**Background**

Robots that tend lathes pick up round blanks and take finished parts out of the chuck. Their users need an air-driven three-jaw gripper that centres the part as it closes and doesn't drop it when the air supply fails. They already own adapter plates, fingers and switches.

**Goals**
- At least 14 mm of stroke per jaw, all three moving together. Repeated grips centre a part within 0.2 mm.
- At least 7 kN of total grip at 6 bar, anywhere in the stroke.
- With no air, at least 1.7 kN of total grip, lasting over a weekend.
- Full opening at 4 bar, because the line pressure sags. It never exceeds 6.5 bar.
- Full grip with fingers reaching 50 mm above the jaws, and 4.3 kN along the axis on any one jaw.
- Five million cycles between overhauls. The user's fitters change seals with hand tools.

**Constraints**
- At most 230 mm across with the jaws open, 130 mm high and 8.5 kg without fingers.
- The adapter plate stays on the robot. It has three M8 threads, evenly spaced on a 146 mm circle, and two 8 mm dowels on a 150 mm circle, 75° either side of one thread.
- Each finger has two M10 screws 32 mm apart, located by 14 mm sleeves.
- A sprung part-pusher stands in three 14 mm sockets with 21 mm seats, on a 100 mm circle.
- Air comes through G1/8 hose fittings, or through the adapter plate, which is drilled to suit.
- End positions are sensed by 4 mm cylindrical switches up to 30 mm long, changed with the gripper in place.
- Coolant and chips; 5 to 60 °C.
- 600 a year at a works cost below €900. The maker is a precision machine shop with no budget for dies.

The designer's answer:

**One piston, so the jaws can't disagree**

Three radial cylinders, one per jaw, would still need a linkage between them to centre the part. One piston on the gripper's axis, driving all three jaws through one rigid wedge, centres by its shape. The wedge has three T-shaped hooks that run in slanted T-slots in the jaws. When it rises it pushes the jaws out; when it sinks it draws them in.

I reckon with 60% efficiency for greased sliding faces, which a prototype must confirm.

**Bore and slope**

The bolt circle limits the bore. The 9 mm bolt holes come in to a radius of 68.5 mm, and the cover's seal must fit inside them. A 140 mm bore would break into the holes. A 110 mm bore gives only 6.4 kN of grip, even if the same springs could fit. A second piston on the same rod would add at least 42 mm of height (19 mm of piston, 23 mm of stroke), making 160 mm. So there is one piston of 125 mm with a 30 mm rod. At 6 bar it closes with 0.6 × π/4 × (125² − 30²) = 6.9 kN.

The hooks slope at 35° to the axis, so 23 mm of piston travel gives 23 × tan 35° = 16.1 mm per jaw. At 45° the grip falls to 5.5 kN. At 25° the jaws need 30 mm of travel for their 14 mm, and the extra height buys grip that nobody asked for.

**Holding the part over a weekend**

A check valve could trap the air, but any leak then loosens the grip. Springs don't leak. Six pairs stand between piston and cylinder roof and press the piston down. Together they have 55.5 N/mm. Closed, they are compressed by 40.5 mm and push with 2.25 kN; open, by 63.5 mm and with 3.52 kN. Closed is the weak end: 2.25 × 0.6 / tan 35° = 1.9 kN of grip. The outer springs alone would leave 1.1 kN, so each holds a second one, wound the opposite way so that their coils can't mesh.

At 4 bar the piston lifts with 4.9 kN, which leaves 1.4 kN for friction at full opening. The inner wire, the more highly stressed, then carries 8 × 247 × 25.7 / (π × 2.8³) × 1.15, or about 845 MPa. That is high for millions of strokes, so the springs should be shot-peened. The model names no peening or wire grade yet; both must be chosen by a fatigue sum from 540 to 845 MPa.

**The finger's leverage**

The most grip comes fully open at 6.5 bar: 9.5 kN, or 3.15 kN a jaw. The finger tip is about 65 mm above the loaded part of the hook, so the guide takes 205 N·m. Each jaw has three ribs a side, with 5.2 mm of bearing depth and at least 50 mm still in the housing when open. The edge pressure is 6 × 205,000 / (31 × 50²) = 16 MPa. One rib a side would see three times that, too much for a greased hard coat on aluminium. The jaw ends at radius 86 mm; opened, its corners swing to 104 mm, inside the 115 mm allowed.

Jaws and wedge are 16MnCr5, case-hardened, because they slide under load for millions of cycles. The housing holds more than 1.1 litres of metal. In steel it would weigh more than the whole 8.5 kg by itself, so housing, piston and bottom cover are 7075-T6 aluminium, hard anodised.

**Close guides at a bearable cost**

Each flank should have 0.02 to 0.05 mm of clearance. The housing has 36 flanks, cut to within 0.02 mm, which alone would use up that band. Finishing them more closely would strain the €900. Instead, each jaw is ground to the measured, coated guide it will run in, and marked. Its ribs run straight through, so that a wheel can pass.

At 600 a year with no dies, the machined pieces are cut from bar, and the centre cover from sheet. This shapes the housing: the cylinder and the rod bush's seat are bored in one chucking, an undercut lets the hone run out, and pocket corners are round. The hooks have room behind them for a disc cutter.

**Bolts, air and switches around the cylinder**

The adapter stays on the robot, so three M8 × 110 bolts pass through from the finger side, with their heads on ledges between the jaws. Each chamber has a G1/8 side port and an M5 base port, whose fitting stands in a hole in the adapter; the unused pair is plugged. The closing port opens into a spring pocket in the roof, so air can enter even with the piston hard against it.

A magnet in the piston trips switches in two grooves in the housing's side. The grooves run up into a deeper pocket, where a 30 mm switch goes in with the gripper mounted.

A stainless cover keeps chips off the wedge. Channels under the jaws, level with the floor of the wedge's space, drain it, and the rod seal has a wiper lip.

Bought parts are the NBR seals, a PTFE-lined rod bush, the piston's guide strip, the magnet, pins, plugs and screws.

**Assembly, and letting the springs down again**

1. Press the bush into the housing and fit the rod seal.
2. Slide the jaws part way into their own guides. Lower the wedge, which draws them in.
3. Turn the housing over and stand the springs in their pockets.
4. Lay on the piston with its ring, strip, magnet and indexing pin. Draw it in with the M12 × 50 screw and its sealing washer.
5. Fit the centring pins, the bottom cover with its seals and plugs, and nine screws.
6. Screw on the centre cover and stick on the label.

The piston screw engages 43 mm and the springs need 40.5 mm, so a hex key nominally loads them and lets them down. Tightened to 70 N·m, it clamps with about 70 / (0.2 × 0.012) = 29 kN, against a largest pull of 11 kN.

**Check against the brief**

- Stroke: met, 16.1 mm.
- Centring within 0.2 mm: to be tested.
- Grip at 6 bar: met by calculation, 7.9 kN at the weakest point, closed.
- Grip without air: met by calculation, 1.9 kN closed. Both grips hold down to 54% efficiency, which is to be tested.
- Opening at 4 bar: met by calculation; the springs take 72% of the thrust.
- 50 mm fingers: not met by calculation; 16 MPa on the ribs, but about 1,000 MPa in the jaw's T-slot walls, which must be thickened.
- 4.3 kN on one jaw: met by calculation; it adds under 6 MPa on the ribs, with the load at the middle of the finger face and the jaw open. The 22 MPa in all bends the housing's ribs at under 90 MPa, against a yield of some 400 MPa in so thick a bar.
- Five million cycles: not met until the T-slot walls are thickened; then to be tested, the springs above all.
- Seal change with hand tools: not safely met until the piston screw is lengthened.
- Size: met, 208 mm across with the jaws open and 118 mm high.
- Mass: met, 7.4 kg.
- Adapter, fingers, pusher and air: met; M8 on 146 mm, dowels on 150 mm, M10 at 32 mm, sockets on 100 mm, G1/8 ports.
- Switches: they fit and can be changed in place; sensing the magnet through the wall is to be tested.
- 5 to 60 °C, coolant and chips: to be tested.
- Cost: not costed, and to be priced before release. Bar stock, match-ground jaws and standard bought parts serve it.

I accept these weak spots. An unloaded jaw can lift about 0.07 mm and roll about 0.2°, though gripping takes up the play the same way each time. A jaw fits only its own slot, so a spare must be ground to order. Two more stay open. The piston screw has only 2.5 mm of engagement to spare, its point included, so it can let go before the springs are slack. It needs to be M12 × 55, threaded up to the head (a standard one has only 36 mm of thread), with 5 mm more thread in the rod. Near full opening the jaw's lips taper, and the lower half of each hook carries the pull. Each lip then bends at 6 × 3,200 × 2.75 / (8 × 5²), or about 260 MPa. By the same sum the T-slot's 3.2 mm side walls bend at 6 × 3,200 × 4.4 / (8 × 3.2²), or about 1,000 MPa; the core can yield at 440 MPa. The jaw needs thicker walls, from a narrower hook or a wider body, and a fatigue sum.

design.py (build123d, millimetres) builds the pieces and their assembly, and ends with product, the parts list, where each made piece names the folder of its shop programs. Its other words: bodies: what moves as one, the first standing still; joins: how the copies of a body hold; joints: a tree, each at 0 in the pose drawn; flexible: thin and springy; stops: copies that meet at the end of a range; loops: pins that close a linkage; springs: their two ends; order: each copy with the way it comes from, and how far; show: about six seconds of the product at work; stands: false if it is held, hung or bolted down; mounted: what a wall, door or bench holds; along: threaded on before the wire is fixed; in_place: wound, tied or threaded where it sits; yearly: how many are made in a year; spec: the ratings, loads, sizes and flows of such a product; aside: pushed off its place meanwhile; tolerances: datums, sizes and fits that matter, by piece.

FILE: design.py
"""Pneumatic three-jaw centric gripper with closing springs, drawn with its jaws closed."""
from math import cos, pi, radians, sin, tan

from build123d import *


JAWS = (90, 210, 330)  # directions of the jaws
SIDES = (30, 150, 270)  # directions of the flats between them
EDGE = 0.5  # chamfer of rims and mouths
CHEEK_PLAY, RIB_PLAY = 0.07, 0.1  # in the guides, taken off the jaw; the hard coat takes up 0.03
SLANT_TOL = 0.013  # each way, on the rib flanks and hook faces, which are ground on angle fixtures
GAP = 0.3  # faces that pass without bearing
RUN_OUT = 4  # drilled beyond a blind thread
POINT_SLOPE = tan(radians(20))  # of a 140 degree drill

# Drive
WEDGE_ANGLE, TRAVEL = 35, 23  # slope from the axis, piston travel
STROKE = TRAVEL * tan(radians(WEDGE_ANGLE))  # 16 a jaw
BORE_D, ROD_D, ROD_PLAY = 125, 30, 0.03
LEAD_IN, LEAD_DROP = 2.5, 0.8  # ramp that an O-ring passes
RATED_BAR, MOST_BAR = 6, 6.5
EFFICIENCY, FINGER_REACH = 0.6, 50  # of the greased wedge and guides (friction 0.1), with fingers of this length
JAW_THRUST = 4300  # rated load on one jaw along the axis, in newtons

# Housing
BODY_D = 190
HOUSING_H = 100
FLAT_R, WALL_R, LEDGE_DEPTH, BEVEL = 83, 73.5, 25, 5
BARREL_D, BARREL_H, BORE_H = 165, 43, 42  # round lower part and its cylinder
UNDERCUT_D, UNDERCUT_W = 126, 2.65  # run-out for the hone
MOUNT_R, MOUNT_D, MOUNT_HEAD_D = 73, 9, 15  # for ISO 4762 M8 x 110 bolts
STAR_R, STAR_D, STAR_CHAMFER, STAR_SEAT_D, STAR_SEAT_H = 50, 14, 1, 21, 3  # sockets
STAR_DEPTH = 32
SLOT_W = 26.5
SLOT_DEPTH, RELIEF_DEPTH = 37, 2
RELIEF_W = 12  # grease and chip channel in the slot's floor
WELL_D, WELL_ARM_W, WELL_ARM_R = 40, 21, 50  # room for the wedge
WELL_DEPTH = SLOT_DEPTH + RELIEF_DEPTH  # level with the three channels, which drain it
ROD_HOLE_D, ROD_GROOVE_D, ROD_GROOVE_W, ROD_LAND = 32, 36, 4, 3  # the rod touches only its bush and its seal
SWITCH_ANGLE, SWITCH_W = 47, 10.5  # channel
SWITCH_FLOOR_R, SWITCH_H = 72, 49  # its lower part
ENTRY_R, ENTRY_L = 68, 28  # its upper part, where switches to 30 long go in while the gripper stays mounted
C_SLOT_D, C_SLOT_R, C_SLOT_PITCH = 4.2, 70.5, 5.4  # for 4 mm C-slot cylinder switches
PORT_D, PORT_PITCH, PORT_THREAD = 9.728, 25.4 / 28, 10  # ISO 228 G1/8, with 8 of full thread
PORT_X, PORT_Z, AIR_D, AIR_Y = 15, 53, 5, -72  # side ports and the passages down from them
FLOOR_Z = HOUSING_H - SLOT_DEPTH
LEDGE_Z = HOUSING_H - LEDGE_DEPTH
WELL_Z = HOUSING_H - WELL_DEPTH
ROD_SEAL_Z = WELL_Z - ROD_LAND

# Multi-tooth guide
RIBS, RIB_PITCH, RIB_Z = 3, 8, 5  # lowest rib above the slot's floor
RIB_ROOT, RIB_H, FLANK = 5.5, 5.5, 12
CHEEK_Z = 26  # the plain sides bear above this height
ROOT_FILLET = 0.5  # inside corners of the hardened pieces
RIB_LEVELS = [RIB_Z + n * RIB_PITCH for n in range(RIBS)]

# Base jaw: x is the radius when closed, z counts from the slot's floor
JAW_STEP_R, JAW_END_R = 35, 86
JAW_NOSE_R, JAW_H = 8.5, 40  # fingers pass 0.7 over the centre cover
FINGER_R, FINGER_PITCH, FINGER_M, SLEEVE_D = 45, 32, 10, 14  # finger face: M10 with 14 H7 sleeve seats
SLEEVE_DEPTH, FINGER_THREAD = 4, 18
SLOPE_FOOT_R, LIP_T, HOOK_T = 28.5, 5, 6  # slanted inner face and T-slot, which stays under the cover when open
FINGER_HOLES = [(FINGER_R, 0), (FINGER_R + FINGER_PITCH, 0)]

# Wedge hook
HOOK_W, WEB_W = 19, 9
HOOK_ROOM, HOOK_PLAY = 1, 0.06  # in the T-slot, sideways and between the working faces
WEDGE_D, WEDGE_H, WEDGE_FILLET = 80, 14, 31
WEDGE_SUNK = 1  # underside below the slot's floor when closed
NECK_D, NECK_W, NECK_FILLET = 29.4, 2.5, 1  # grinding relief
ROD_M, ROD_THREAD = 12, 48  # so long that the piston screw takes up the springs' whole preload
INDEX_D, INDEX_L, INDEX_OUT, INDEX_AT = 4, 6, 2.5, (0, 10)  # spring pin between rod and piston
INDEX_MOUTH_D, INDEX_HOLE_DEPTH = 5.3, 3.5  # in the rod, which grips the pin too, so that the spring pockets stay in line

# Piston
PISTON_D, PISTON_H, SKIRT_D, SKIRT_H = 124.4, BORE_H - TRAVEL, 119, 8.5
PISTON_GROOVE_D, PISTON_GROOVE_W, PISTON_GROOVE_Z = 118.9, 5, 11
BAND_GROOVE_D, BAND_GROOVE_W, BAND_Z = 122, 6, 3  # for the guide band
ROD_SEAT, BOLT_HOLE_D, BOLT_SEAT_D, BOLT_SEAT_Z = 8, 12.5, 21, 5.5
MAGNET_D, MAGNET_H, MAGNET_HOLE_D, MAGNET_DEPTH, MAGNET_R = 8, 5, 8.2, 9, 53.5  # poles along the stroke
WEDGE_Z = FLOOR_Z - WEDGE_SUNK
ROD_L = WEDGE_Z - PISTON_H + ROD_SEAT

# Closing springs: six nested pairs, wound opposite ways
POCKET_D, POCKET_R, POCKET_END = 37.5, 39, 2.5  # pockets in piston and roof, and the metal behind them
OUTER_SPRING = {"wire": 3.4, "outer": 36.5, "active_coils": 7, "free_length": 105}  # works from 530 to 830 MPa
INNER_SPRING = {"wire": 2.8, "outer": 28.5, "active_coils": 9.5, "free_length": 105}  # works from 540 to 845 MPa
POCKET_FLOOR_Z, POCKET_ROOF_Z = POCKET_END - SKIRT_H, WELL_Z - POCKET_END
SPRING_L = POCKET_ROOF_Z - POCKET_FLOOR_Z

# Bottom cover
BASE_H, BASE_FLOOR, RECESS_D = 15, 6, 121
BASE_GROOVE_D, BASE_GROOVE_W, BASE_GROOVE_H = 134, 2.8, 1.6
AIR_SEAT_D, AIR_SEAT_H, PLUG_M, PLUG_L = 9, 1.2, 5, 5  # passage seals and M5 base ports
AIR_SLOT_D, AIR_SLOT_Z, AIR_SLOT_H, AIR_SLOT_Y = 35, 7, 3, -54  # leads in under the piston
NOTCH_FILLET = 3
SCREW_R, SCREW_M, SCREW_HOLE_D, SCREW_SEAT_D, SCREW_SEAT_H, SCREW_THREAD = 75, 6, 6.6, 11, 7, 14
PIN_ANGLES, PIN_D, PIN_L, PIN_DEPTH = (15, 165), 6, 16, 10  # centring pins
PIN_TIGHT, PIN_SLIP = 0.02, 0.03  # their holes are reamed under size in the housing and over in the cover
PIN_SLOT, PIN_SLOT_DEPTH = 0.5, 7  # the cover's second hole is drawn out in line with the first
DOWEL_ANGLES, DOWEL_D, DOWEL_DEPTH = (195, 345), 8, 10  # robot face: H7 holes for ISO 8734 dowels

# Centre cover and blank label
COVER_D = 75
COVER_T, LABEL_T = 2.28, 0.3  # stock sheet and film
COVER_GAP = 0.8  # over the jaws' inner ends, and to their steps when closed
COVER_SCREW_R, COVER_M, COVER_HEAD_D, COVER_SINK_D = 25, 3, 6.72, 7  # ISO 10642 heads, just under flush
COVER_HOLE_D, COVER_THREAD = 4, 7
LABEL_L, LABEL_W, LABEL_AT = 45, 13, (35, -58)

# Bought parts
PISTON_RING, BASE_RING, AIR_RING = (117, 3.5), (130, 2), (6, 1.5)  # O-rings, bore and cord
ROD_SEAL_H, WIPER_H, SEAL_LIP_T, SEAL_LIP_TIGHT = 3.6, 1, 0.8, 0.3  # U-cup with a wiper lip on its back
BUSH_D, BUSH_L, BUSH_TIGHT, BUSH_LEAD = 34, 10, 0.06, 20  # ISO 3547 wrapped bush, and the lead-in angle of its H7 seat
BAND_W, BAND_T, BAND_PLAY = 5.8, 1.5, 0.1  # guide strip, which is sold a little under size
WASHER_D, WASHER_BORE, WASHER_T = 20, 12.7, 1.5  # bonded seal under the piston screw
BOLT_L, SCREW_L, COVER_SCREW_L = 50, 20, 8  # piston, bottom and cover screws, all with thread lock

TAP_DRILL = {3: 2.5, 5: 4.2, 6: 5, 10: 8.5, 12: 10.2, PORT_D: 8.8}
UP = (Align.CENTER, Align.CENTER, Align.MIN)
DOWN = (Align.CENTER, Align.CENTER, Align.MAX)
OUTWARD = (Align.MIN, Align.CENTER)
INWARD = (Align.MAX, Align.CENTER)
STANDING = (Align.CENTER, Align.MIN)
HANGING = (Align.CENTER, Align.MAX)


def around(radius, angles, offsets=(0,)):
    """Points at a radius in each direction, set off sideways."""
    return [(radius * cos(a) - t * sin(a), radius * sin(a) + t * cos(a)) for a in map(radians, angles) for t in offsets]


MOUNT_HOLES = around(MOUNT_R, SIDES)
STAR_HOLES = around(STAR_R, SIDES)
COVER_SCREWS = around(COVER_SCREW_R, SIDES)
POCKETS = around(POCKET_R, [SWITCH_ANGLE + a for a in JAWS + SIDES])
MAGNET_AT = around(MAGNET_R, [SWITCH_ANGLE])[0]  # between two pockets, behind the switch channel
BASE_SCREWS = around(SCREW_R, [a for a in range(0, 360, 30) if a not in SIDES])
PINS = around(SCREW_R, PIN_ANGLES)
DOWELS = around(SCREW_R, DOWEL_ANGLES)
C_SLOTS = around(C_SLOT_R, [SWITCH_ANGLE], (-C_SLOT_PITCH / 2, C_SLOT_PITCH / 2))
OPEN_AIR, CLOSE_AIR = AIR_HOLES = [(PORT_X, AIR_Y), (-PORT_X, AIR_Y)]


def from_above(points, z):
    return Locations(*[Pos(x, y, z) for x, y in points])


def from_below(points, z):
    return Locations(*[Pos(x, y, z) * Rot(X=180) for x, y in points])


def facing(angle, radius=0):
    """Upright plane that looks outward in one direction."""
    return Plane.YZ.rotated((0, 0, angle)).offset(radius)


def slope(z, angle=0):
    """Cross-section of a hook: x counts outward from the jaw's slanted face, z runs up the slope."""
    return Plane(Rot(Z=angle) * Pos(SLOPE_FOOT_R, 0, z) * Rot(Y=-WEDGE_ANGLE))


def tapped_hole(m, depth, edge=EDGE):
    """What a blind thread takes away: chamfer, thread, run-out and the drill's point."""
    core, end = TAP_DRILL[m] / 2, depth + RUN_OUT
    with BuildPart() as hole:
        with BuildSketch(Plane.XZ):
            Polygon((0, 0), (0, -end - core * POINT_SLOPE), (core, -end), (core, -depth - RUN_OUT / 2), (m / 2, -depth),
                    (m / 2, -edge), (m / 2 + edge, 0), align=None)
        revolve()
    return hole.part


def guide_section(cheek_play=0, rib_play=0, gap=0):
    """Section of a slot with three trapezoid grooves a side; the jaw is smaller by its play where it bears, by gap elsewhere."""
    with BuildSketch() as section:
        with Locations((0, JAW_H)):
            Rectangle(SLOT_W - 2 * gap, JAW_H - gap, align=HANGING)
            Rectangle(SLOT_W - cheek_play, JAW_H - CHEEK_Z, align=HANGING)
        with Locations(*[(SLOT_W / 2 - gap, z) for z in RIB_LEVELS]):
            Trapezoid(RIB_ROOT - rib_play + 2 * gap * tan(radians(FLANK)), RIB_H, 90 - FLANK, rotation=-90, align=STANDING)
        mirror(about=Plane.YZ)
    return section.sketch


def make_housing():
    with BuildPart() as housing:
        Cylinder(BARREL_D / 2, BARREL_H, align=UP)
        with Locations((0, 0, BARREL_H)):
            Cylinder(BODY_D / 2, HOUSING_H - BARREL_H, align=UP)
        rims = housing.edges().filter_by(GeomType.CIRCLE)
        chamfer(rims.group_by(SortBy.RADIUS)[-1] + rims.group_by(Axis.Z)[0], EDGE)
        # cylinder, seats of the rod's bush and seal, and spring pockets
        Cylinder(BORE_D / 2, BORE_H, align=UP, mode=Mode.SUBTRACT)
        Cone(BORE_D / 2 + LEAD_DROP, BORE_D / 2, LEAD_IN, align=UP, mode=Mode.SUBTRACT)
        with Locations((0, 0, BORE_H)):
            Cylinder(UNDERCUT_D / 2, UNDERCUT_W, align=DOWN, mode=Mode.SUBTRACT)
        with Locations((0, 0, HOUSING_H)):
            CounterBoreHole(ROD_HOLE_D / 2, WELL_D / 2, WELL_DEPTH)
        with from_below([(0, 0)], BORE_H):
            CounterSinkHole(BUSH_D / 2, BUSH_D / 2 + GAP, BUSH_L + EDGE, 2 * BUSH_LEAD)
        with Locations((0, 0, ROD_SEAL_Z)):
            Cylinder(ROD_GROOVE_D / 2, ROD_GROOVE_W, align=DOWN, mode=Mode.SUBTRACT)
        with from_below(POCKETS, BORE_H):
            Hole(POCKET_D / 2, POCKET_ROOF_Z - BORE_H)
            Cone(POCKET_D / 2, POCKET_D / 2 + EDGE, EDGE, align=DOWN, mode=Mode.SUBTRACT)
        # flats, each with its ledge and bevel
        with BuildSketch(*[Plane.XZ.rotated((0, 0, a)) for a in SIDES]):
            Polygon((FLAT_R, 0), (BODY_D, 0), (BODY_D, HOUSING_H), (WALL_R - BEVEL, HOUSING_H),
                    (WALL_R, HOUSING_H - BEVEL), (WALL_R, LEDGE_Z), (FLAT_R - EDGE, LEDGE_Z), (FLAT_R, LEDGE_Z - EDGE), align=None)
        extrude(amount=BODY_D / 2, both=True, mode=Mode.SUBTRACT)
        # jaw guides and the wells for the wedge's arms
        with BuildSketch(*[facing(a) for a in JAWS]), Locations((0, FLOOR_Z)):
            add(guide_section())
            Rectangle(RELIEF_W, 2 * RELIEF_DEPTH)
        extrude(amount=BODY_D, mode=Mode.SUBTRACT)
        with BuildSketch(Plane.XY.offset(WELL_Z)), PolarLocations(WELL_ARM_R / 2, 3, JAWS[0]):
            SlotOverall(WELL_ARM_R, WELL_ARM_W)
        extrude(amount=WELL_DEPTH, mode=Mode.SUBTRACT)
        # holes in the top and in the joint face
        with from_above(MOUNT_HOLES, HOUSING_H):
            CounterBoreHole(MOUNT_D / 2, MOUNT_HEAD_D / 2, LEDGE_DEPTH)
        with from_above(STAR_HOLES, HOUSING_H):
            CounterSinkHole(STAR_SEAT_D / 2, STAR_SEAT_D / 2 + EDGE, STAR_SEAT_H, 90)
        with from_above(STAR_HOLES, HOUSING_H - STAR_SEAT_H):
            CounterSinkHole(STAR_D / 2, STAR_D / 2 + STAR_CHAMFER, STAR_DEPTH - STAR_SEAT_H, 90)
        with from_above(COVER_SCREWS, HOUSING_H):
            add(tapped_hole(COVER_M, COVER_THREAD), mode=Mode.SUBTRACT)
        with from_below(BASE_SCREWS, 0):
            add(tapped_hole(SCREW_M, SCREW_THREAD), mode=Mode.SUBTRACT)
        with from_below(PINS, 0):
            Hole((PIN_D - PIN_TIGHT) / 2, PIN_DEPTH)
        # air: both side ports lead down to the base, and the closing port into a spring pocket
        with from_below(AIR_HOLES, 0):
            Hole(AIR_D / 2, PORT_Z)
        with Locations(Plane.XZ.offset(FLAT_R)):
            with Locations(*[(x, PORT_Z) for x, _ in AIR_HOLES]):
                add(tapped_hole(PORT_D, PORT_THREAD), mode=Mode.SUBTRACT)
            with Locations((CLOSE_AIR[0], PORT_Z)):
                Hole(AIR_D / 2, FLAT_R - POCKET_R)
        # switch channel with two C-slots, which run out into its deeper upper part
        with BuildSketch(facing(SWITCH_ANGLE, SWITCH_FLOOR_R)):
            Rectangle(SWITCH_W, SWITCH_H, align=STANDING)
        with BuildSketch(facing(SWITCH_ANGLE, ENTRY_R)), Locations((0, SWITCH_H + ENTRY_L / 2)):
            SlotCenterToCenter(ENTRY_L, SWITCH_W, rotation=90)
        extrude(amount=BODY_D / 2, mode=Mode.SUBTRACT)
        with from_below(C_SLOTS, 0):
            Hole(C_SLOT_D / 2, SWITCH_H)
    return housing.part


def make_base_jaw():
    with BuildPart() as jaw:
        with BuildSketch(facing(0, JAW_NOSE_R)) as section:
            add(guide_section(CHEEK_PLAY, RIB_PLAY, GAP))
            fillet(section.vertices().filter_by(lambda v: abs(v.X) < SLOT_W / 2 and 1 < v.Y < CHEEK_Z - 1), ROOT_FILLET)
        extrude(amount=JAW_END_R - JAW_NOSE_R)
        # the inner end runs under the centre cover
        with BuildSketch(Plane.XY.offset(SLOT_DEPTH - COVER_GAP)):
            Rectangle(JAW_STEP_R, SLOT_W, align=OUTWARD)
        extrude(amount=JAW_H, mode=Mode.SUBTRACT)
        fillet(jaw.edges().sort_by_distance((JAW_STEP_R, 0, SLOT_DEPTH))[0], ROOT_FILLET)
        # slanted face and T-slot
        with BuildSketch(slope(0)):
            Rectangle(JAW_H, 2 * SLOT_W, align=INWARD)
            Rectangle(LIP_T, WEB_W + HOOK_ROOM, align=OUTWARD)
            with Locations((LIP_T, 0)):
                RectangleRounded(HOOK_T, HOOK_W + HOOK_ROOM, ROOT_FILLET, align=OUTWARD)
        extrude(amount=2 * JAW_H, both=True, mode=Mode.SUBTRACT)
        with from_above(FINGER_HOLES, JAW_H):
            CounterSinkHole(SLEEVE_D / 2, SLEEVE_D / 2 + GAP, SLEEVE_DEPTH, 90)
        with from_above(FINGER_HOLES, JAW_H - SLEEVE_DEPTH):
            add(tapped_hole(FINGER_M, FINGER_THREAD - SLEEVE_DEPTH), mode=Mode.SUBTRACT)
        seats = jaw.edges().filter_by(GeomType.CIRCLE).group_by(SortBy.RADIUS)[-2]
        fillet(seats.group_by(Axis.Z)[0], ROOT_FILLET)
    return jaw.part


def make_wedge_hook():
    with BuildPart() as wedge:
        with BuildSketch() as star:
            with PolarLocations(0, 3, JAWS[0]):
                Rectangle(WEDGE_D, HOOK_W, align=OUTWARD)
            fillet(star.vertices().sort_by_distance((0, 0))[:3], WEDGE_FILLET)
            Circle(WEDGE_D / 2, mode=Mode.INTERSECT)
        extrude(amount=WEDGE_H)
        # each arm gets a slanted back and two grooves for the jaw's lips
        with BuildSketch(*[slope(WEDGE_SUNK, a) for a in JAWS]):
            with Locations((LIP_T + HOOK_T - HOOK_PLAY / 2, 0)):
                Rectangle(WEDGE_H, 2 * HOOK_W, align=OUTWARD)
            with Locations((LIP_T + HOOK_PLAY / 2, 0)), GridLocations(0, 2 * WEB_W, 1, 2):
                RectangleRounded(LIP_T + HOOK_ROOM, WEB_W, ROOT_FILLET, align=INWARD)
        extrude(amount=2 * WEDGE_H, both=True, mode=Mode.SUBTRACT)
        # rod, with a relief at the shoulder and a lead-in for its seal
        rod = (ROD_D - ROD_PLAY) / 2
        with BuildSketch(Plane.XZ):
            Polygon((0, 0), (0, -ROD_L), (rod - LEAD_DROP, -ROD_L), (rod, LEAD_IN - ROD_L), (rod, -NECK_W),
                    (NECK_D / 2, -NECK_W / 2), (NECK_D / 2, 0), align=None)
        revolve()
        fillet(wedge.edges().sort_by_distance((NECK_D / 2, 0, 0))[0], NECK_FILLET)
        with from_below([(0, 0)], -ROD_L):
            add(tapped_hole(ROD_M, ROD_THREAD, GAP), mode=Mode.SUBTRACT)
        with from_below([INDEX_AT], -ROD_L):
            CounterSinkHole(INDEX_D / 2, INDEX_MOUTH_D / 2, INDEX_HOLE_DEPTH, 90)
    return wedge.part


def make_piston():
    """z = 0 is the shoulder that lands on the bottom cover."""
    with BuildPart() as piston:
        Cylinder(PISTON_D / 2, PISTON_H, align=UP)
        Cylinder(SKIRT_D / 2, SKIRT_H, align=DOWN)
        rims = piston.edges().filter_by(GeomType.CIRCLE).sort_by(Axis.Z)
        chamfer([rims[0], rims[-1]], EDGE)
        with BuildSketch(Plane.XZ):
            with Locations((PISTON_GROOVE_D / 2, PISTON_GROOVE_Z)):
                Rectangle(PISTON_GROOVE_W, PISTON_GROOVE_W, align=Align.MIN)
            with Locations((BAND_GROOVE_D / 2, BAND_Z)):
                Rectangle(BAND_GROOVE_W, BAND_GROOVE_W, align=Align.MIN)
        revolve(mode=Mode.SUBTRACT)
        with Locations((0, 0, PISTON_H)):
            CounterBoreHole(BOLT_HOLE_D / 2, ROD_D / 2, ROD_SEAT)
        with Locations((0, 0, -SKIRT_H)):
            Cylinder(BOLT_SEAT_D / 2, SKIRT_H + BOLT_SEAT_Z, align=UP, mode=Mode.SUBTRACT)
        with from_above(POCKETS, PISTON_H):
            CounterSinkHole(POCKET_D / 2, POCKET_D / 2 + EDGE, PISTON_H - POCKET_FLOOR_Z, 90)
        with from_above([INDEX_AT], PISTON_H - ROD_SEAT):
            Hole(INDEX_D / 2, INDEX_L - INDEX_OUT)
        with from_above([MAGNET_AT], PISTON_H):
            Hole(MAGNET_HOLE_D / 2, MAGNET_DEPTH)
    return piston.part

def make_bottom_cover():
    with BuildPart() as cover:
        Cylinder(BARREL_D / 2, BASE_H, align=UP)
        chamfer(cover.edges().filter_by(GeomType.CIRCLE), EDGE)
        with Locations((0, 0, BASE_H)):
            Hole(RECESS_D / 2, BASE_H - BASE_FLOOR)
        with BuildSketch(Plane.XY.offset(BASE_H)):
            Circle(BASE_GROOVE_D / 2)
            Circle(BASE_GROOVE_D / 2 - BASE_GROOVE_W, mode=Mode.SUBTRACT)
        extrude(amount=-BASE_GROOVE_H, mode=Mode.SUBTRACT)
        with from_above(MOUNT_HOLES, BASE_H):
            Hole(MOUNT_D / 2)
        with from_above(PINS, BASE_H):
            Hole((PIN_D + PIN_SLIP) / 2, PIN_DEPTH)
        with BuildSketch(Plane.XY.offset(BASE_H)), Locations(PINS[1]):
            SlotCenterToCenter(PIN_SLOT, PIN_D + PIN_SLIP)
        extrude(amount=-PIN_SLOT_DEPTH, mode=Mode.SUBTRACT)
        with from_below(DOWELS, 0):
            Hole(DOWEL_D / 2, DOWEL_DEPTH)
        with from_below(BASE_SCREWS, 0):
            CounterBoreHole(SCREW_HOLE_D / 2, SCREW_SEAT_D / 2, SCREW_SEAT_H)
        # base ports; a slot joins the opening one to the recess
        with from_above(AIR_HOLES, BASE_H):
            CounterBoreHole(TAP_DRILL[PLUG_M] / 2, AIR_SEAT_D / 2, AIR_SEAT_H)
        with from_below(AIR_HOLES, 0):
            Hole(PLUG_M / 2, AIR_SLOT_Z - EDGE)
        with Locations((OPEN_AIR[0], AIR_SLOT_Y, AIR_SLOT_Z)):
            Cylinder(AIR_SLOT_D / 2, AIR_SLOT_H, align=UP, mode=Mode.SUBTRACT)
        # notch under the C-slots, for the switches' cables
        with BuildSketch(), PolarLocations(ENTRY_R, 1, SWITCH_ANGLE):
            RectangleRounded(BARREL_D / 2, SWITCH_W, NOTCH_FILLET, align=OUTWARD)
        extrude(amount=BASE_H, mode=Mode.SUBTRACT)
    return cover.part


def make_centre_cover():
    with BuildPart() as cover:
        with BuildSketch():
            Circle(COVER_D / 2)
            with PolarLocations(JAW_STEP_R - COVER_GAP, 3, JAWS[0]):
                Rectangle(COVER_D, COVER_D, align=OUTWARD, mode=Mode.SUBTRACT)
        extrude(amount=COVER_T)
        with from_above(COVER_SCREWS, COVER_T):
            CounterSinkHole(COVER_HOLE_D / 2, COVER_SINK_D / 2, counter_sink_angle=90)
    return cover.part


def make_label():
    with BuildPart() as label:
        with BuildSketch():
            SlotOverall(LABEL_L, LABEL_W)
        extrude(amount=LABEL_T)
    return label.part


def make_tube(outside, inside, length):
    with BuildPart() as tube:
        Cylinder(outside / 2, length, align=UP)
        Hole(inside / 2)
    return tube.part


def make_outer_spring():
    return make_tube(OUTER_SPRING["outer"], OUTER_SPRING["outer"] - 2 * OUTER_SPRING["wire"], SPRING_L)


def make_inner_spring():
    return make_tube(INNER_SPRING["outer"], INNER_SPRING["outer"] - 2 * INNER_SPRING["wire"], SPRING_L)


def make_pin(d, length, edge):
    with BuildPart() as pin:
        Cylinder(d / 2, length, align=UP)
        chamfer(pin.edges().filter_by(GeomType.CIRCLE), edge)
    return pin.part


def make_o_ring(bore, cord):
    with BuildPart() as ring:
        Torus((bore + cord) / 2, cord / 2)
    return ring.part


def make_rod_seal():
    """z = 0 is its back; the lips are drawn free, into rod and groove."""
    inner, outer = ROD_D / 2 - SEAL_LIP_TIGHT, ROD_GROOVE_D / 2 + SEAL_LIP_TIGHT
    with BuildPart() as seal:
        with BuildSketch(Plane.XZ):
            Polygon((inner, -ROD_SEAL_H), (inner + SEAL_LIP_T, -ROD_SEAL_H), ((inner + outer) / 2, -ROD_SEAL_H / 2),
                    (outer - SEAL_LIP_T, -ROD_SEAL_H), (outer, -ROD_SEAL_H), (outer - EDGE, 0), (ROD_HOLE_D / 2, 0),
                    (inner + SEAL_LIP_T, WIPER_H), (inner, WIPER_H), (inner + EDGE, 0), align=None)
        revolve()
    return seal.part


def make_screw(d, length, key, cap=0, countersunk=0):
    """Socket screw with a cap head or a countersunk head of the given diameter, or with none."""
    with BuildPart() as screw:
        Cylinder(d / 2, length, align=DOWN)
        chamfer(screw.edges().sort_by(Axis.Z)[0], d / 10)
        if cap:
            Cylinder(cap / 2, d, align=UP)
            chamfer(screw.edges().sort_by(Axis.Z)[-1], d / 10)
        if countersunk:
            Cone(d / 2, countersunk / 2, (countersunk - d) / 2, align=DOWN)
        with BuildSketch(screw.faces().sort_by(Axis.Z)[-1]):
            RegularPolygon(key / 2, 6, major_radius=False)
        extrude(amount=-d / 2, mode=Mode.SUBTRACT)
    return screw.part


if __name__ == "__main__":
    jaw, outer_spring, inner_spring = make_base_jaw(), make_outer_spring(), make_inner_spring()
    cover_screw = make_screw(COVER_M, COVER_SCREW_L, key=2.5, countersunk=COVER_HEAD_D)
    base_screw, plug = make_screw(SCREW_M, SCREW_L, key=5, cap=10), make_screw(PLUG_M, PLUG_L, key=2.5)
    pin, air_ring = make_pin(PIN_D, PIN_L, 0.6), make_o_ring(*AIR_RING)
    joint = Pos(Z=BASE_H)
    top = joint * Pos(Z=HOUSING_H)
    assembly = Compound(children=[
        joint * make_housing(),  # Housing-1
        *[joint * Pos(Z=FLOOR_Z) * Rot(Z=a) * jaw for a in JAWS],  # Base jaw
        joint * Pos(Z=WEDGE_Z) * make_wedge_hook(),  # Wedge hook-1
        joint * make_piston(),  # Piston-1
        Location() * make_bottom_cover(),  # Bottom cover-1
        top * make_centre_cover(),  # Centre cover-1
        top * Pos(*LABEL_AT) * make_label(),  # Label-1
        *[joint * Pos(x, y, POCKET_FLOOR_Z) * outer_spring for x, y in POCKETS],  # Outer spring
        *[joint * Pos(x, y, POCKET_FLOOR_Z) * inner_spring for x, y in POCKETS],  # Inner spring
        *[top * Pos(x, y, COVER_T - (COVER_SINK_D - COVER_HEAD_D) / 2) * cover_screw for x, y in COVER_SCREWS],  # Cover screw
        *[Pos(x, y, SCREW_SEAT_H) * Rot(X=180) * base_screw for x, y in BASE_SCREWS],  # Bottom screw
        *[Pos(x, y) * Rot(X=180) * plug for x, y in AIR_HOLES],  # Port plug
        *[joint * Pos(x, y, PIN_DEPTH - PIN_L) * pin for x, y in PINS],  # Centring pin
        joint * Pos(Z=BOLT_SEAT_Z - WASHER_T) * Rot(X=180) * make_screw(ROD_M, BOLT_L, key=10, cap=18),  # Piston screw-1
        joint * Pos(Z=BOLT_SEAT_Z - WASHER_T) * make_tube(WASHER_D, WASHER_BORE, WASHER_T),  # Sealing washer-1
        joint * Pos(*INDEX_AT, PISTON_H - ROD_SEAT + INDEX_OUT - INDEX_L) * make_tube(INDEX_D, 2.4, INDEX_L),  # Indexing pin-1
        joint * Pos(*MAGNET_AT, PISTON_H - MAGNET_DEPTH) * make_pin(MAGNET_D, MAGNET_H, 0.15),  # Magnet-1
        joint * Pos(Z=BAND_Z) * make_tube(BAND_GROOVE_D + 2 * BAND_T - BAND_PLAY, BAND_GROOVE_D, BAND_W),  # Guide band-1
        joint * Pos(Z=BORE_H + EDGE) * make_tube(BUSH_D + BUSH_TIGHT, ROD_D, BUSH_L),  # Rod bush-1
        joint * Pos(Z=PISTON_GROOVE_Z + PISTON_GROOVE_W / 2) * make_o_ring(PISTON_GROOVE_D, PISTON_RING[1]),  # Piston seal-1
        joint * Pos(Z=ROD_SEAL_Z) * make_rod_seal(),  # Rod seal-1
        joint * Pos(Z=-BASE_GROOVE_H / 2) * make_o_ring(*BASE_RING),  # Bottom seal-1
        *[joint * Pos(x, y, -AIR_SEAT_H / 2) * air_ring for x, y in AIR_HOLES],  # Passage seal
    ])


def copies(name, count):
    return [f"{name}-{n + 1}" for n in range(count)]


def spring_force(length):
    """What all springs together push with at this length."""
    return len(POCKETS) * sum(81500 * s["wire"]**4 / (8 * (s["outer"] - s["wire"])**3 * s["active_coils"]) * (s["free_length"] - length)
                              for s in (OUTER_SPRING, INNER_SPRING))


def cheek_faces(angle=0, floor=0, play=0):
    """A point on each of the two cheeks of a guide."""
    return [facing(angle, FINGER_R).from_local_coords((side * (SLOT_W - play) / 2, floor + (CHEEK_Z + SLOT_DEPTH) / 2)) for side in (-1, 1)]


def flank_faces(angle=0, floor=0, play=0):
    """A point on each of the twelve flanks of a guide."""
    half_rib = (RIB_ROOT - play - RIB_H * tan(radians(FLANK))) / 2
    return [facing(angle, FINGER_R).from_local_coords((side * (SLOT_W + RIB_H) / 2, floor + z + t))
            for z in RIB_LEVELS for t in (-half_rib, half_rib) for side in (-1, 1)]


def hook_faces(angle=0, floor=0, play=0):
    """A point on each of the two lips and on the back of a hook."""
    lips = [(LIP_T + play / 2, side * (HOOK_W + WEB_W) / 4) for side in (-1, 1)]
    return [slope(floor, angle).from_local_coords(point) for point in (*lips, (LIP_T + HOOK_T - play / 2, 0))]


OPENING_AIR = RATED_BAR / 10 * pi / 4 * BORE_D**2  # 7.4 kN
CLOSING_AIR = OPENING_AIR * (1 - (ROD_D / BORE_D)**2)  # 6.9 kN
GAIN = EFFICIENCY * TRAVEL / STROKE
PULL = CLOSING_AIR + spring_force(SPRING_L)
GRIP = GAIN * PULL  # 7.9 kN when nearly closed, of which 1.9 kN stay without air
MOST_GRIP = GAIN * (CLOSING_AIR * MOST_BAR / RATED_BAR + spring_force(SPRING_L - TRAVEL))  # 9.5 kN when fully open
PUSH = GAIN * (OPENING_AIR - spring_force(SPRING_L - TRAVEL))  # 3.3 kN when fully open
HEIGHT = BASE_H + FLOOR_Z + JAW_H
WAYS = dict(enumerate(around(1, JAWS), 1))
HOOKS = {n: slope(BASE_H + FLOOR_Z, a) for n, a in enumerate(JAWS, 1)}
ABOVE, BELOW = [0, 0, 1], [0, 0, -1]

product = {
    "name": "Pneumatic three-jaw centric gripper",
    "yearly": 600,
    "pieces": {
        "Housing": {"folder": "housing", "material": "aluminium 7075-T6", "finish": "#d2ceb0 hard anodised aluminium"},
        "Base jaw": {"folder": "base_jaw", "material": "case-hardening steel 16MnCr5", "finish": "blackened steel"},
        "Wedge hook": {"folder": "wedge_hook", "material": "case-hardening steel 16MnCr5", "finish": "blackened steel"},
        "Piston": {"folder": "piston", "material": "aluminium 7075-T6", "finish": "#d2ceb0 hard anodised aluminium"},
        "Bottom cover": {"folder": "bottom_cover", "material": "aluminium 7075-T6", "finish": "#d2ceb0 hard anodised aluminium"},
        "Centre cover": {"folder": "centre_cover", "material": "stainless steel 304", "finish": "stainless steel"},
        "Label": {"folder": "label", "material": "PET", "finish": "#2f6fe8 plastic"},
        "Outer spring": {"folder": "outer_spring", "material": "spring steel", "finish": "steel"},
        "Inner spring": {"folder": "inner_spring", "material": "spring steel", "finish": "steel"},
        "Cover screw": {"bought": f"ISO10642 M{COVER_M}x{COVER_SCREW_L}", "material": "stainless steel 304", "finish": "stainless steel"},
        "Bottom screw": {"bought": f"ISO4762 M{SCREW_M}x{SCREW_L}"},
        "Port plug": {"bought": f"ISO4026 M{PLUG_M}x{PLUG_L}"},  # set with thread sealant
        "Centring pin": {"bought": f"ISO2338 {PIN_D}x{PIN_L}"},
        "Piston screw": {"bought": f"ISO4762 M{ROD_M}x{BOLT_L}"},  # class 12.9, tightened to 70 Nm
        "Sealing washer": {"bought": f"bonded sealing washer M{ROD_M}, steel with NBR lip", "material": "steel", "finish": "zinc steel"},
        "Indexing pin": {"bought": f"spring pin ISO 8752 {INDEX_D}x{INDEX_L}", "material": "spring steel", "finish": "blackened steel"},
        "Magnet": {"bought": f"MAGNET {MAGNET_D}x{MAGNET_H}"},  # NdFeB, magnetised through its thickness
        "Guide band": {"bought": f"piston guide strip {BAND_W}x{BAND_T}, carbon-filled PTFE", "material": "PTFE", "finish": "black plastic", "flexible": True},
        "Rod bush": {"bought": f"wrapped bush ISO 3547 {ROD_D}x{BUSH_D}x{BUSH_L}, bronze with PTFE lining", "material": "phosphor bronze", "finish": "bronze"},
        "Rod seal": {"bought": f"pneumatic rod seal with wiper lip {ROD_D}x{ROD_GROOVE_D}x{ROD_SEAL_H + WIPER_H}", "material": "rubber NBR", "finish": "black rubber"},
        # the O-rings are drawn round, into what squeezes them by 13% on the piston and 20% elsewhere
        "Piston seal": {"bought": "ORING {}x{}".format(*PISTON_RING), "material": "rubber NBR"},
        "Bottom seal": {"bought": "ORING {}x{}".format(*BASE_RING), "material": "rubber NBR"},
        "Passage seal": {"bought": "ORING {}x{}".format(*AIR_RING), "material": "rubber NBR"},
    },
    "bodies": {
        "housing": ["Housing-1"],
        "piston": ["Piston-1", "Wedge hook-1", "Piston screw-1", "Sealing washer-1", "Indexing pin-1", "Magnet-1", "Guide band-1", "Piston seal-1"],
        **{f"jaw {n}": [f"Base jaw-{n}"] for n in WAYS},
    },
    "joins": [["Label-1", "Housing-1", "glue"], ["Magnet-1", "Piston-1", "glue"],
              ["Indexing pin-1", "Piston-1", "press"], ["Indexing pin-1", "Wedge hook-1", "press"],
              ["Rod bush-1", "Housing-1", "press"], *[[pin, "Housing-1", "press"] for pin in copies("Centring pin", len(PINS))]],
    "joints": [
        {"name": "piston", "type": "slide", "on": "housing", "moves": "piston", "at": [0, 0, BASE_H + BORE_H + BUSH_L / 2], "axis": ABOVE, "range": [0, TRAVEL]},
        *[{"name": f"jaw {n}", "type": "slide", "on": "housing", "moves": f"jaw {n}", "axis": [x, y, 0], "range": [0, STROKE],
           "at": [FINGER_R * x, FINGER_R * y, BASE_H + FLOOR_Z + RIB_LEVELS[1]]} for n, (x, y) in WAYS.items()],
    ],
    "stops": [{"joint": "piston", "at": 0, "between": ["Piston-1", "Bottom cover-1"]},
              {"joint": "piston", "at": TRAVEL, "between": ["Piston-1", "Housing-1"]}],
    "loops": [{"type": "slot", "between": [f"jaw {n}", "piston"], "at": hook.from_local_coords((LIP_T + HOOK_T / 2, 0, 0)),
               "axis": hook.y_dir, "along": hook.z_dir} for n, hook in HOOKS.items()],
    "springs": [{"copy": f"{name}-{n}", "from": ["piston", [x, y, BASE_H + POCKET_FLOOR_Z]], "to": ["housing", [x, y, BASE_H + POCKET_ROOF_Z]]}
                for name in ("Outer spring", "Inner spring") for n, (x, y) in enumerate(POCKETS, 1)],
    "order": [
        {"put": ["Housing-1"]},
        {"put": ["Rod bush-1"], "from": BELOW, "travel": 60},
        {"put": ["Rod seal-1"], "from": ABOVE, "travel": 50},
        *[{"put": [f"Base jaw-{n}"], "from": [x, y, 0], "travel": 90} for n, (x, y) in WAYS.items()],
        {"put": ["Wedge hook-1"], "from": ABOVE, "travel": 90,
         "aside": {**{copy: [0, 0, -2 * TRAVEL] for copy in ("Housing-1", "Rod bush-1", "Rod seal-1")},
                   **{f"Base jaw-{n}": [2 * STROKE * x, 2 * STROKE * y, -2 * TRAVEL] for n, (x, y) in WAYS.items()}}},
        {"put": copies("Outer spring", len(POCKETS)), "from": BELOW, "travel": 60},
        {"put": copies("Inner spring", len(POCKETS)), "from": BELOW, "travel": 70},
        {"group": "piston", "steps": [
            {"put": ["Piston-1"]},
            {"put": ["Magnet-1", "Piston seal-1", "Indexing pin-1"], "from": ABOVE, "travel": 12},
            {"put": ["Guide band-1"], "in_place": "wound"}]},
        # the screw catches as the springs touch, and draws the piston in; the rod centres it before the pin enters
        {"put": ["@piston"], "from": BELOW, "travel": 40},
        {"put": ["Sealing washer-1"], "from": BELOW, "travel": 15},
        {"put": ["Piston screw-1"], "from": BELOW, "travel": 45},
        {"put": copies("Centring pin", len(PINS)), "from": BELOW, "travel": 20},
        {"group": "base", "steps": [
            {"put": ["Bottom cover-1"]},
            {"put": ["Bottom seal-1", *copies("Passage seal", 2)], "from": ABOVE, "travel": 5},
            {"put": copies("Port plug", 2), "from": BELOW, "travel": 10}]},
        {"put": ["@base"], "from": BELOW, "travel": 20},
        {"put": copies("Bottom screw", len(BASE_SCREWS)), "from": BELOW, "travel": 30},
        {"put": ["Centre cover-1", "Label-1"], "from": ABOVE, "travel": 10},
        {"put": copies("Cover screw", 3), "from": ABOVE, "travel": 15},
    ],
    "show": [{"move": {"piston": TRAVEL}, "seconds": 1.8}, {"move": {"piston": 0}, "seconds": 1.2}] * 2,
    "stands": False,
    "mounted": ["Housing-1", "Bottom cover-1"],  # the user's three bolts clamp both to a robot's adapter plate
    "tolerances": {  # sizes before coating, roughness as finished
        "Housing": {"general": "ISO 2768-mK", "datums": [[0, BARREL_D / 2 - 2, 0], [0, BUSH_D / 2, BORE_H + BUSH_L / 2]], "features": [
            {"at": [0, 0, BORE_H / 2], "d": BORE_D, "size": "H8", "position": 0.03, "ra": 0.4},
            {"at": [0, BUSH_D / 2, BORE_H + BUSH_L / 2], "size": "H7"}, {"at": [0, ROD_GROOVE_D / 2, ROD_SEAL_Z - 2], "size": "H9", "ra": 1.6},
            *[{"at": at, "place": 0.02, "ra": 0.8} for a in JAWS for at in cheek_faces(a, FLOOR_Z) + flank_faces(a, FLOOR_Z)],
            *[{"at": [x, y, PIN_DEPTH / 2], "position": 0.05} for x, y in PINS]]},
        "Base jaw": {"general": "ISO 2768-mK", "datums": [[FINGER_R + FINGER_PITCH / 2, 0, JAW_H], cheek_faces(play=CHEEK_PLAY)[0],
                                                          [FINGER_R + SLEEVE_D / 2, 0, JAW_H - SLEEVE_DEPTH / 2]], "features": [
            # match-ground and marked: cheeks and flanks count from the measured faces of the jaw's own coated guide,
            # for 0.03 to 0.05 of side play and 0.02 to 0.05 at each flank
            *[{"at": at, "place": 0.005, "ra": 0.4} for at in cheek_faces(play=CHEEK_PLAY)],
            *[{"at": at, "place": SLANT_TOL, "ra": 0.4} for at in flank_faces(play=RIB_PLAY) + hook_faces()],
            *[{"at": [x, y, JAW_H - SLEEVE_DEPTH / 2], "d": SLEEVE_D, "size": "H7", "position": 0.02} for x, y in FINGER_HOLES]]},
        "Wedge hook": {"general": "ISO 2768-fH", "datums": [[0, -ROD_D / 3, -ROD_L], [0, (ROD_D - ROD_PLAY) / 2, -ROD_L / 2]], "features": [
            {"at": [0, (ROD_D - ROD_PLAY) / 2, -ROD_L / 2], "size": "js6", "ra": 0.2}, {"at": [*INDEX_AT, INDEX_OUT - ROD_L], "position": 0.1},
            *[{"at": at, "place": SLANT_TOL, "ra": 0.4} for a in JAWS for at in hook_faces(a, WEDGE_SUNK, HOOK_PLAY)]]},
        "Piston": {"general": "ISO 2768-fH", "datums": [[0, -ROD_D / 3, PISTON_H - ROD_SEAT], [0, ROD_D / 2, PISTON_H - ROD_SEAT / 2]], "features": [
            {"at": [0, ROD_D / 2, PISTON_H - ROD_SEAT / 2], "size": "H7"}, {"at": [*INDEX_AT, PISTON_H - ROD_SEAT - 2], "position": 0.1},
            {"at": [BAND_GROOVE_D / 2, 0, BAND_Z + 2], "size": "h8", "position": 0.03},
            {"at": [PISTON_GROOVE_D / 2, 0, PISTON_GROOVE_Z + 2], "size": "h8", "ra": 1.6}]},
        "Bottom cover": {"general": "ISO 2768-mK", "datums": [[0, BARREL_D / 2 - 2, BASE_H], *[[x, y + PIN_D / 2, BASE_H - 3] for x, y in PINS]], "features": [
            *[{"at": [x + AIR_RING[0] / 2, y, BASE_H - AIR_SEAT_H], "place": 0.05} for x, y in AIR_HOLES],
            *[{"at": [x, y, DOWEL_DEPTH / 2], "size": "H7", "position": 0.04} for x, y in DOWELS]]},
    },

    "spec": {
        "size": [BODY_D, BODY_D / 2 + FLAT_R, HEIGHT],
        "grams": 7400,
        "mates": [["Housing-1", "G1/8"], ["Housing-1", f"PCD {2 * MOUNT_R}"], ["Base jaw-1", f"M{FINGER_M}"]],
        # closing by air and springs, and opening against the springs; each jaw gives a third
        "work": [{"drive": "piston", "by": "fluid", "out": f"jaw {n}", "travel": round(STROKE), "newtons": force / len(JAWS), "rated": thrust}
                 for force, thrust in ((GRIP, PULL), (PUSH, OPENING_AIR)) for n in WAYS],
        "loads": [{"in": "Housing-1", "bar": MOST_BAR}, {"in": "Bottom cover-1", "bar": MOST_BAR},
                  *[{"on": f"Base jaw-{n}", "newtons": JAW_THRUST, "way": BELOW} for n in WAYS],
                  *[{"on": f"Base jaw-{n}", "newtons": MOST_GRIP / len(JAWS), "way": [x, y, 0],
                     "at": [FINGER_R * x, FINGER_R * y, HEIGHT + FINGER_REACH]} for n, (x, y) in WAYS.items()]],
        "flows": [{"of": "air", "bar": RATED_BAR, "bore": 3, "in": [OPEN_AIR[0], 2 - FLAT_R, BASE_H + PORT_Z], "out": [0, 0, BASE_FLOOR + 1]},
                  {"of": "air", "bar": RATED_BAR, "bore": 3, "in": [CLOSE_AIR[0], 2 - FLAT_R, BASE_H + PORT_Z], "out": [0, POCKET_R, BASE_H + BORE_H - 5]}],
        "celsius": [5, 60],
    },
}
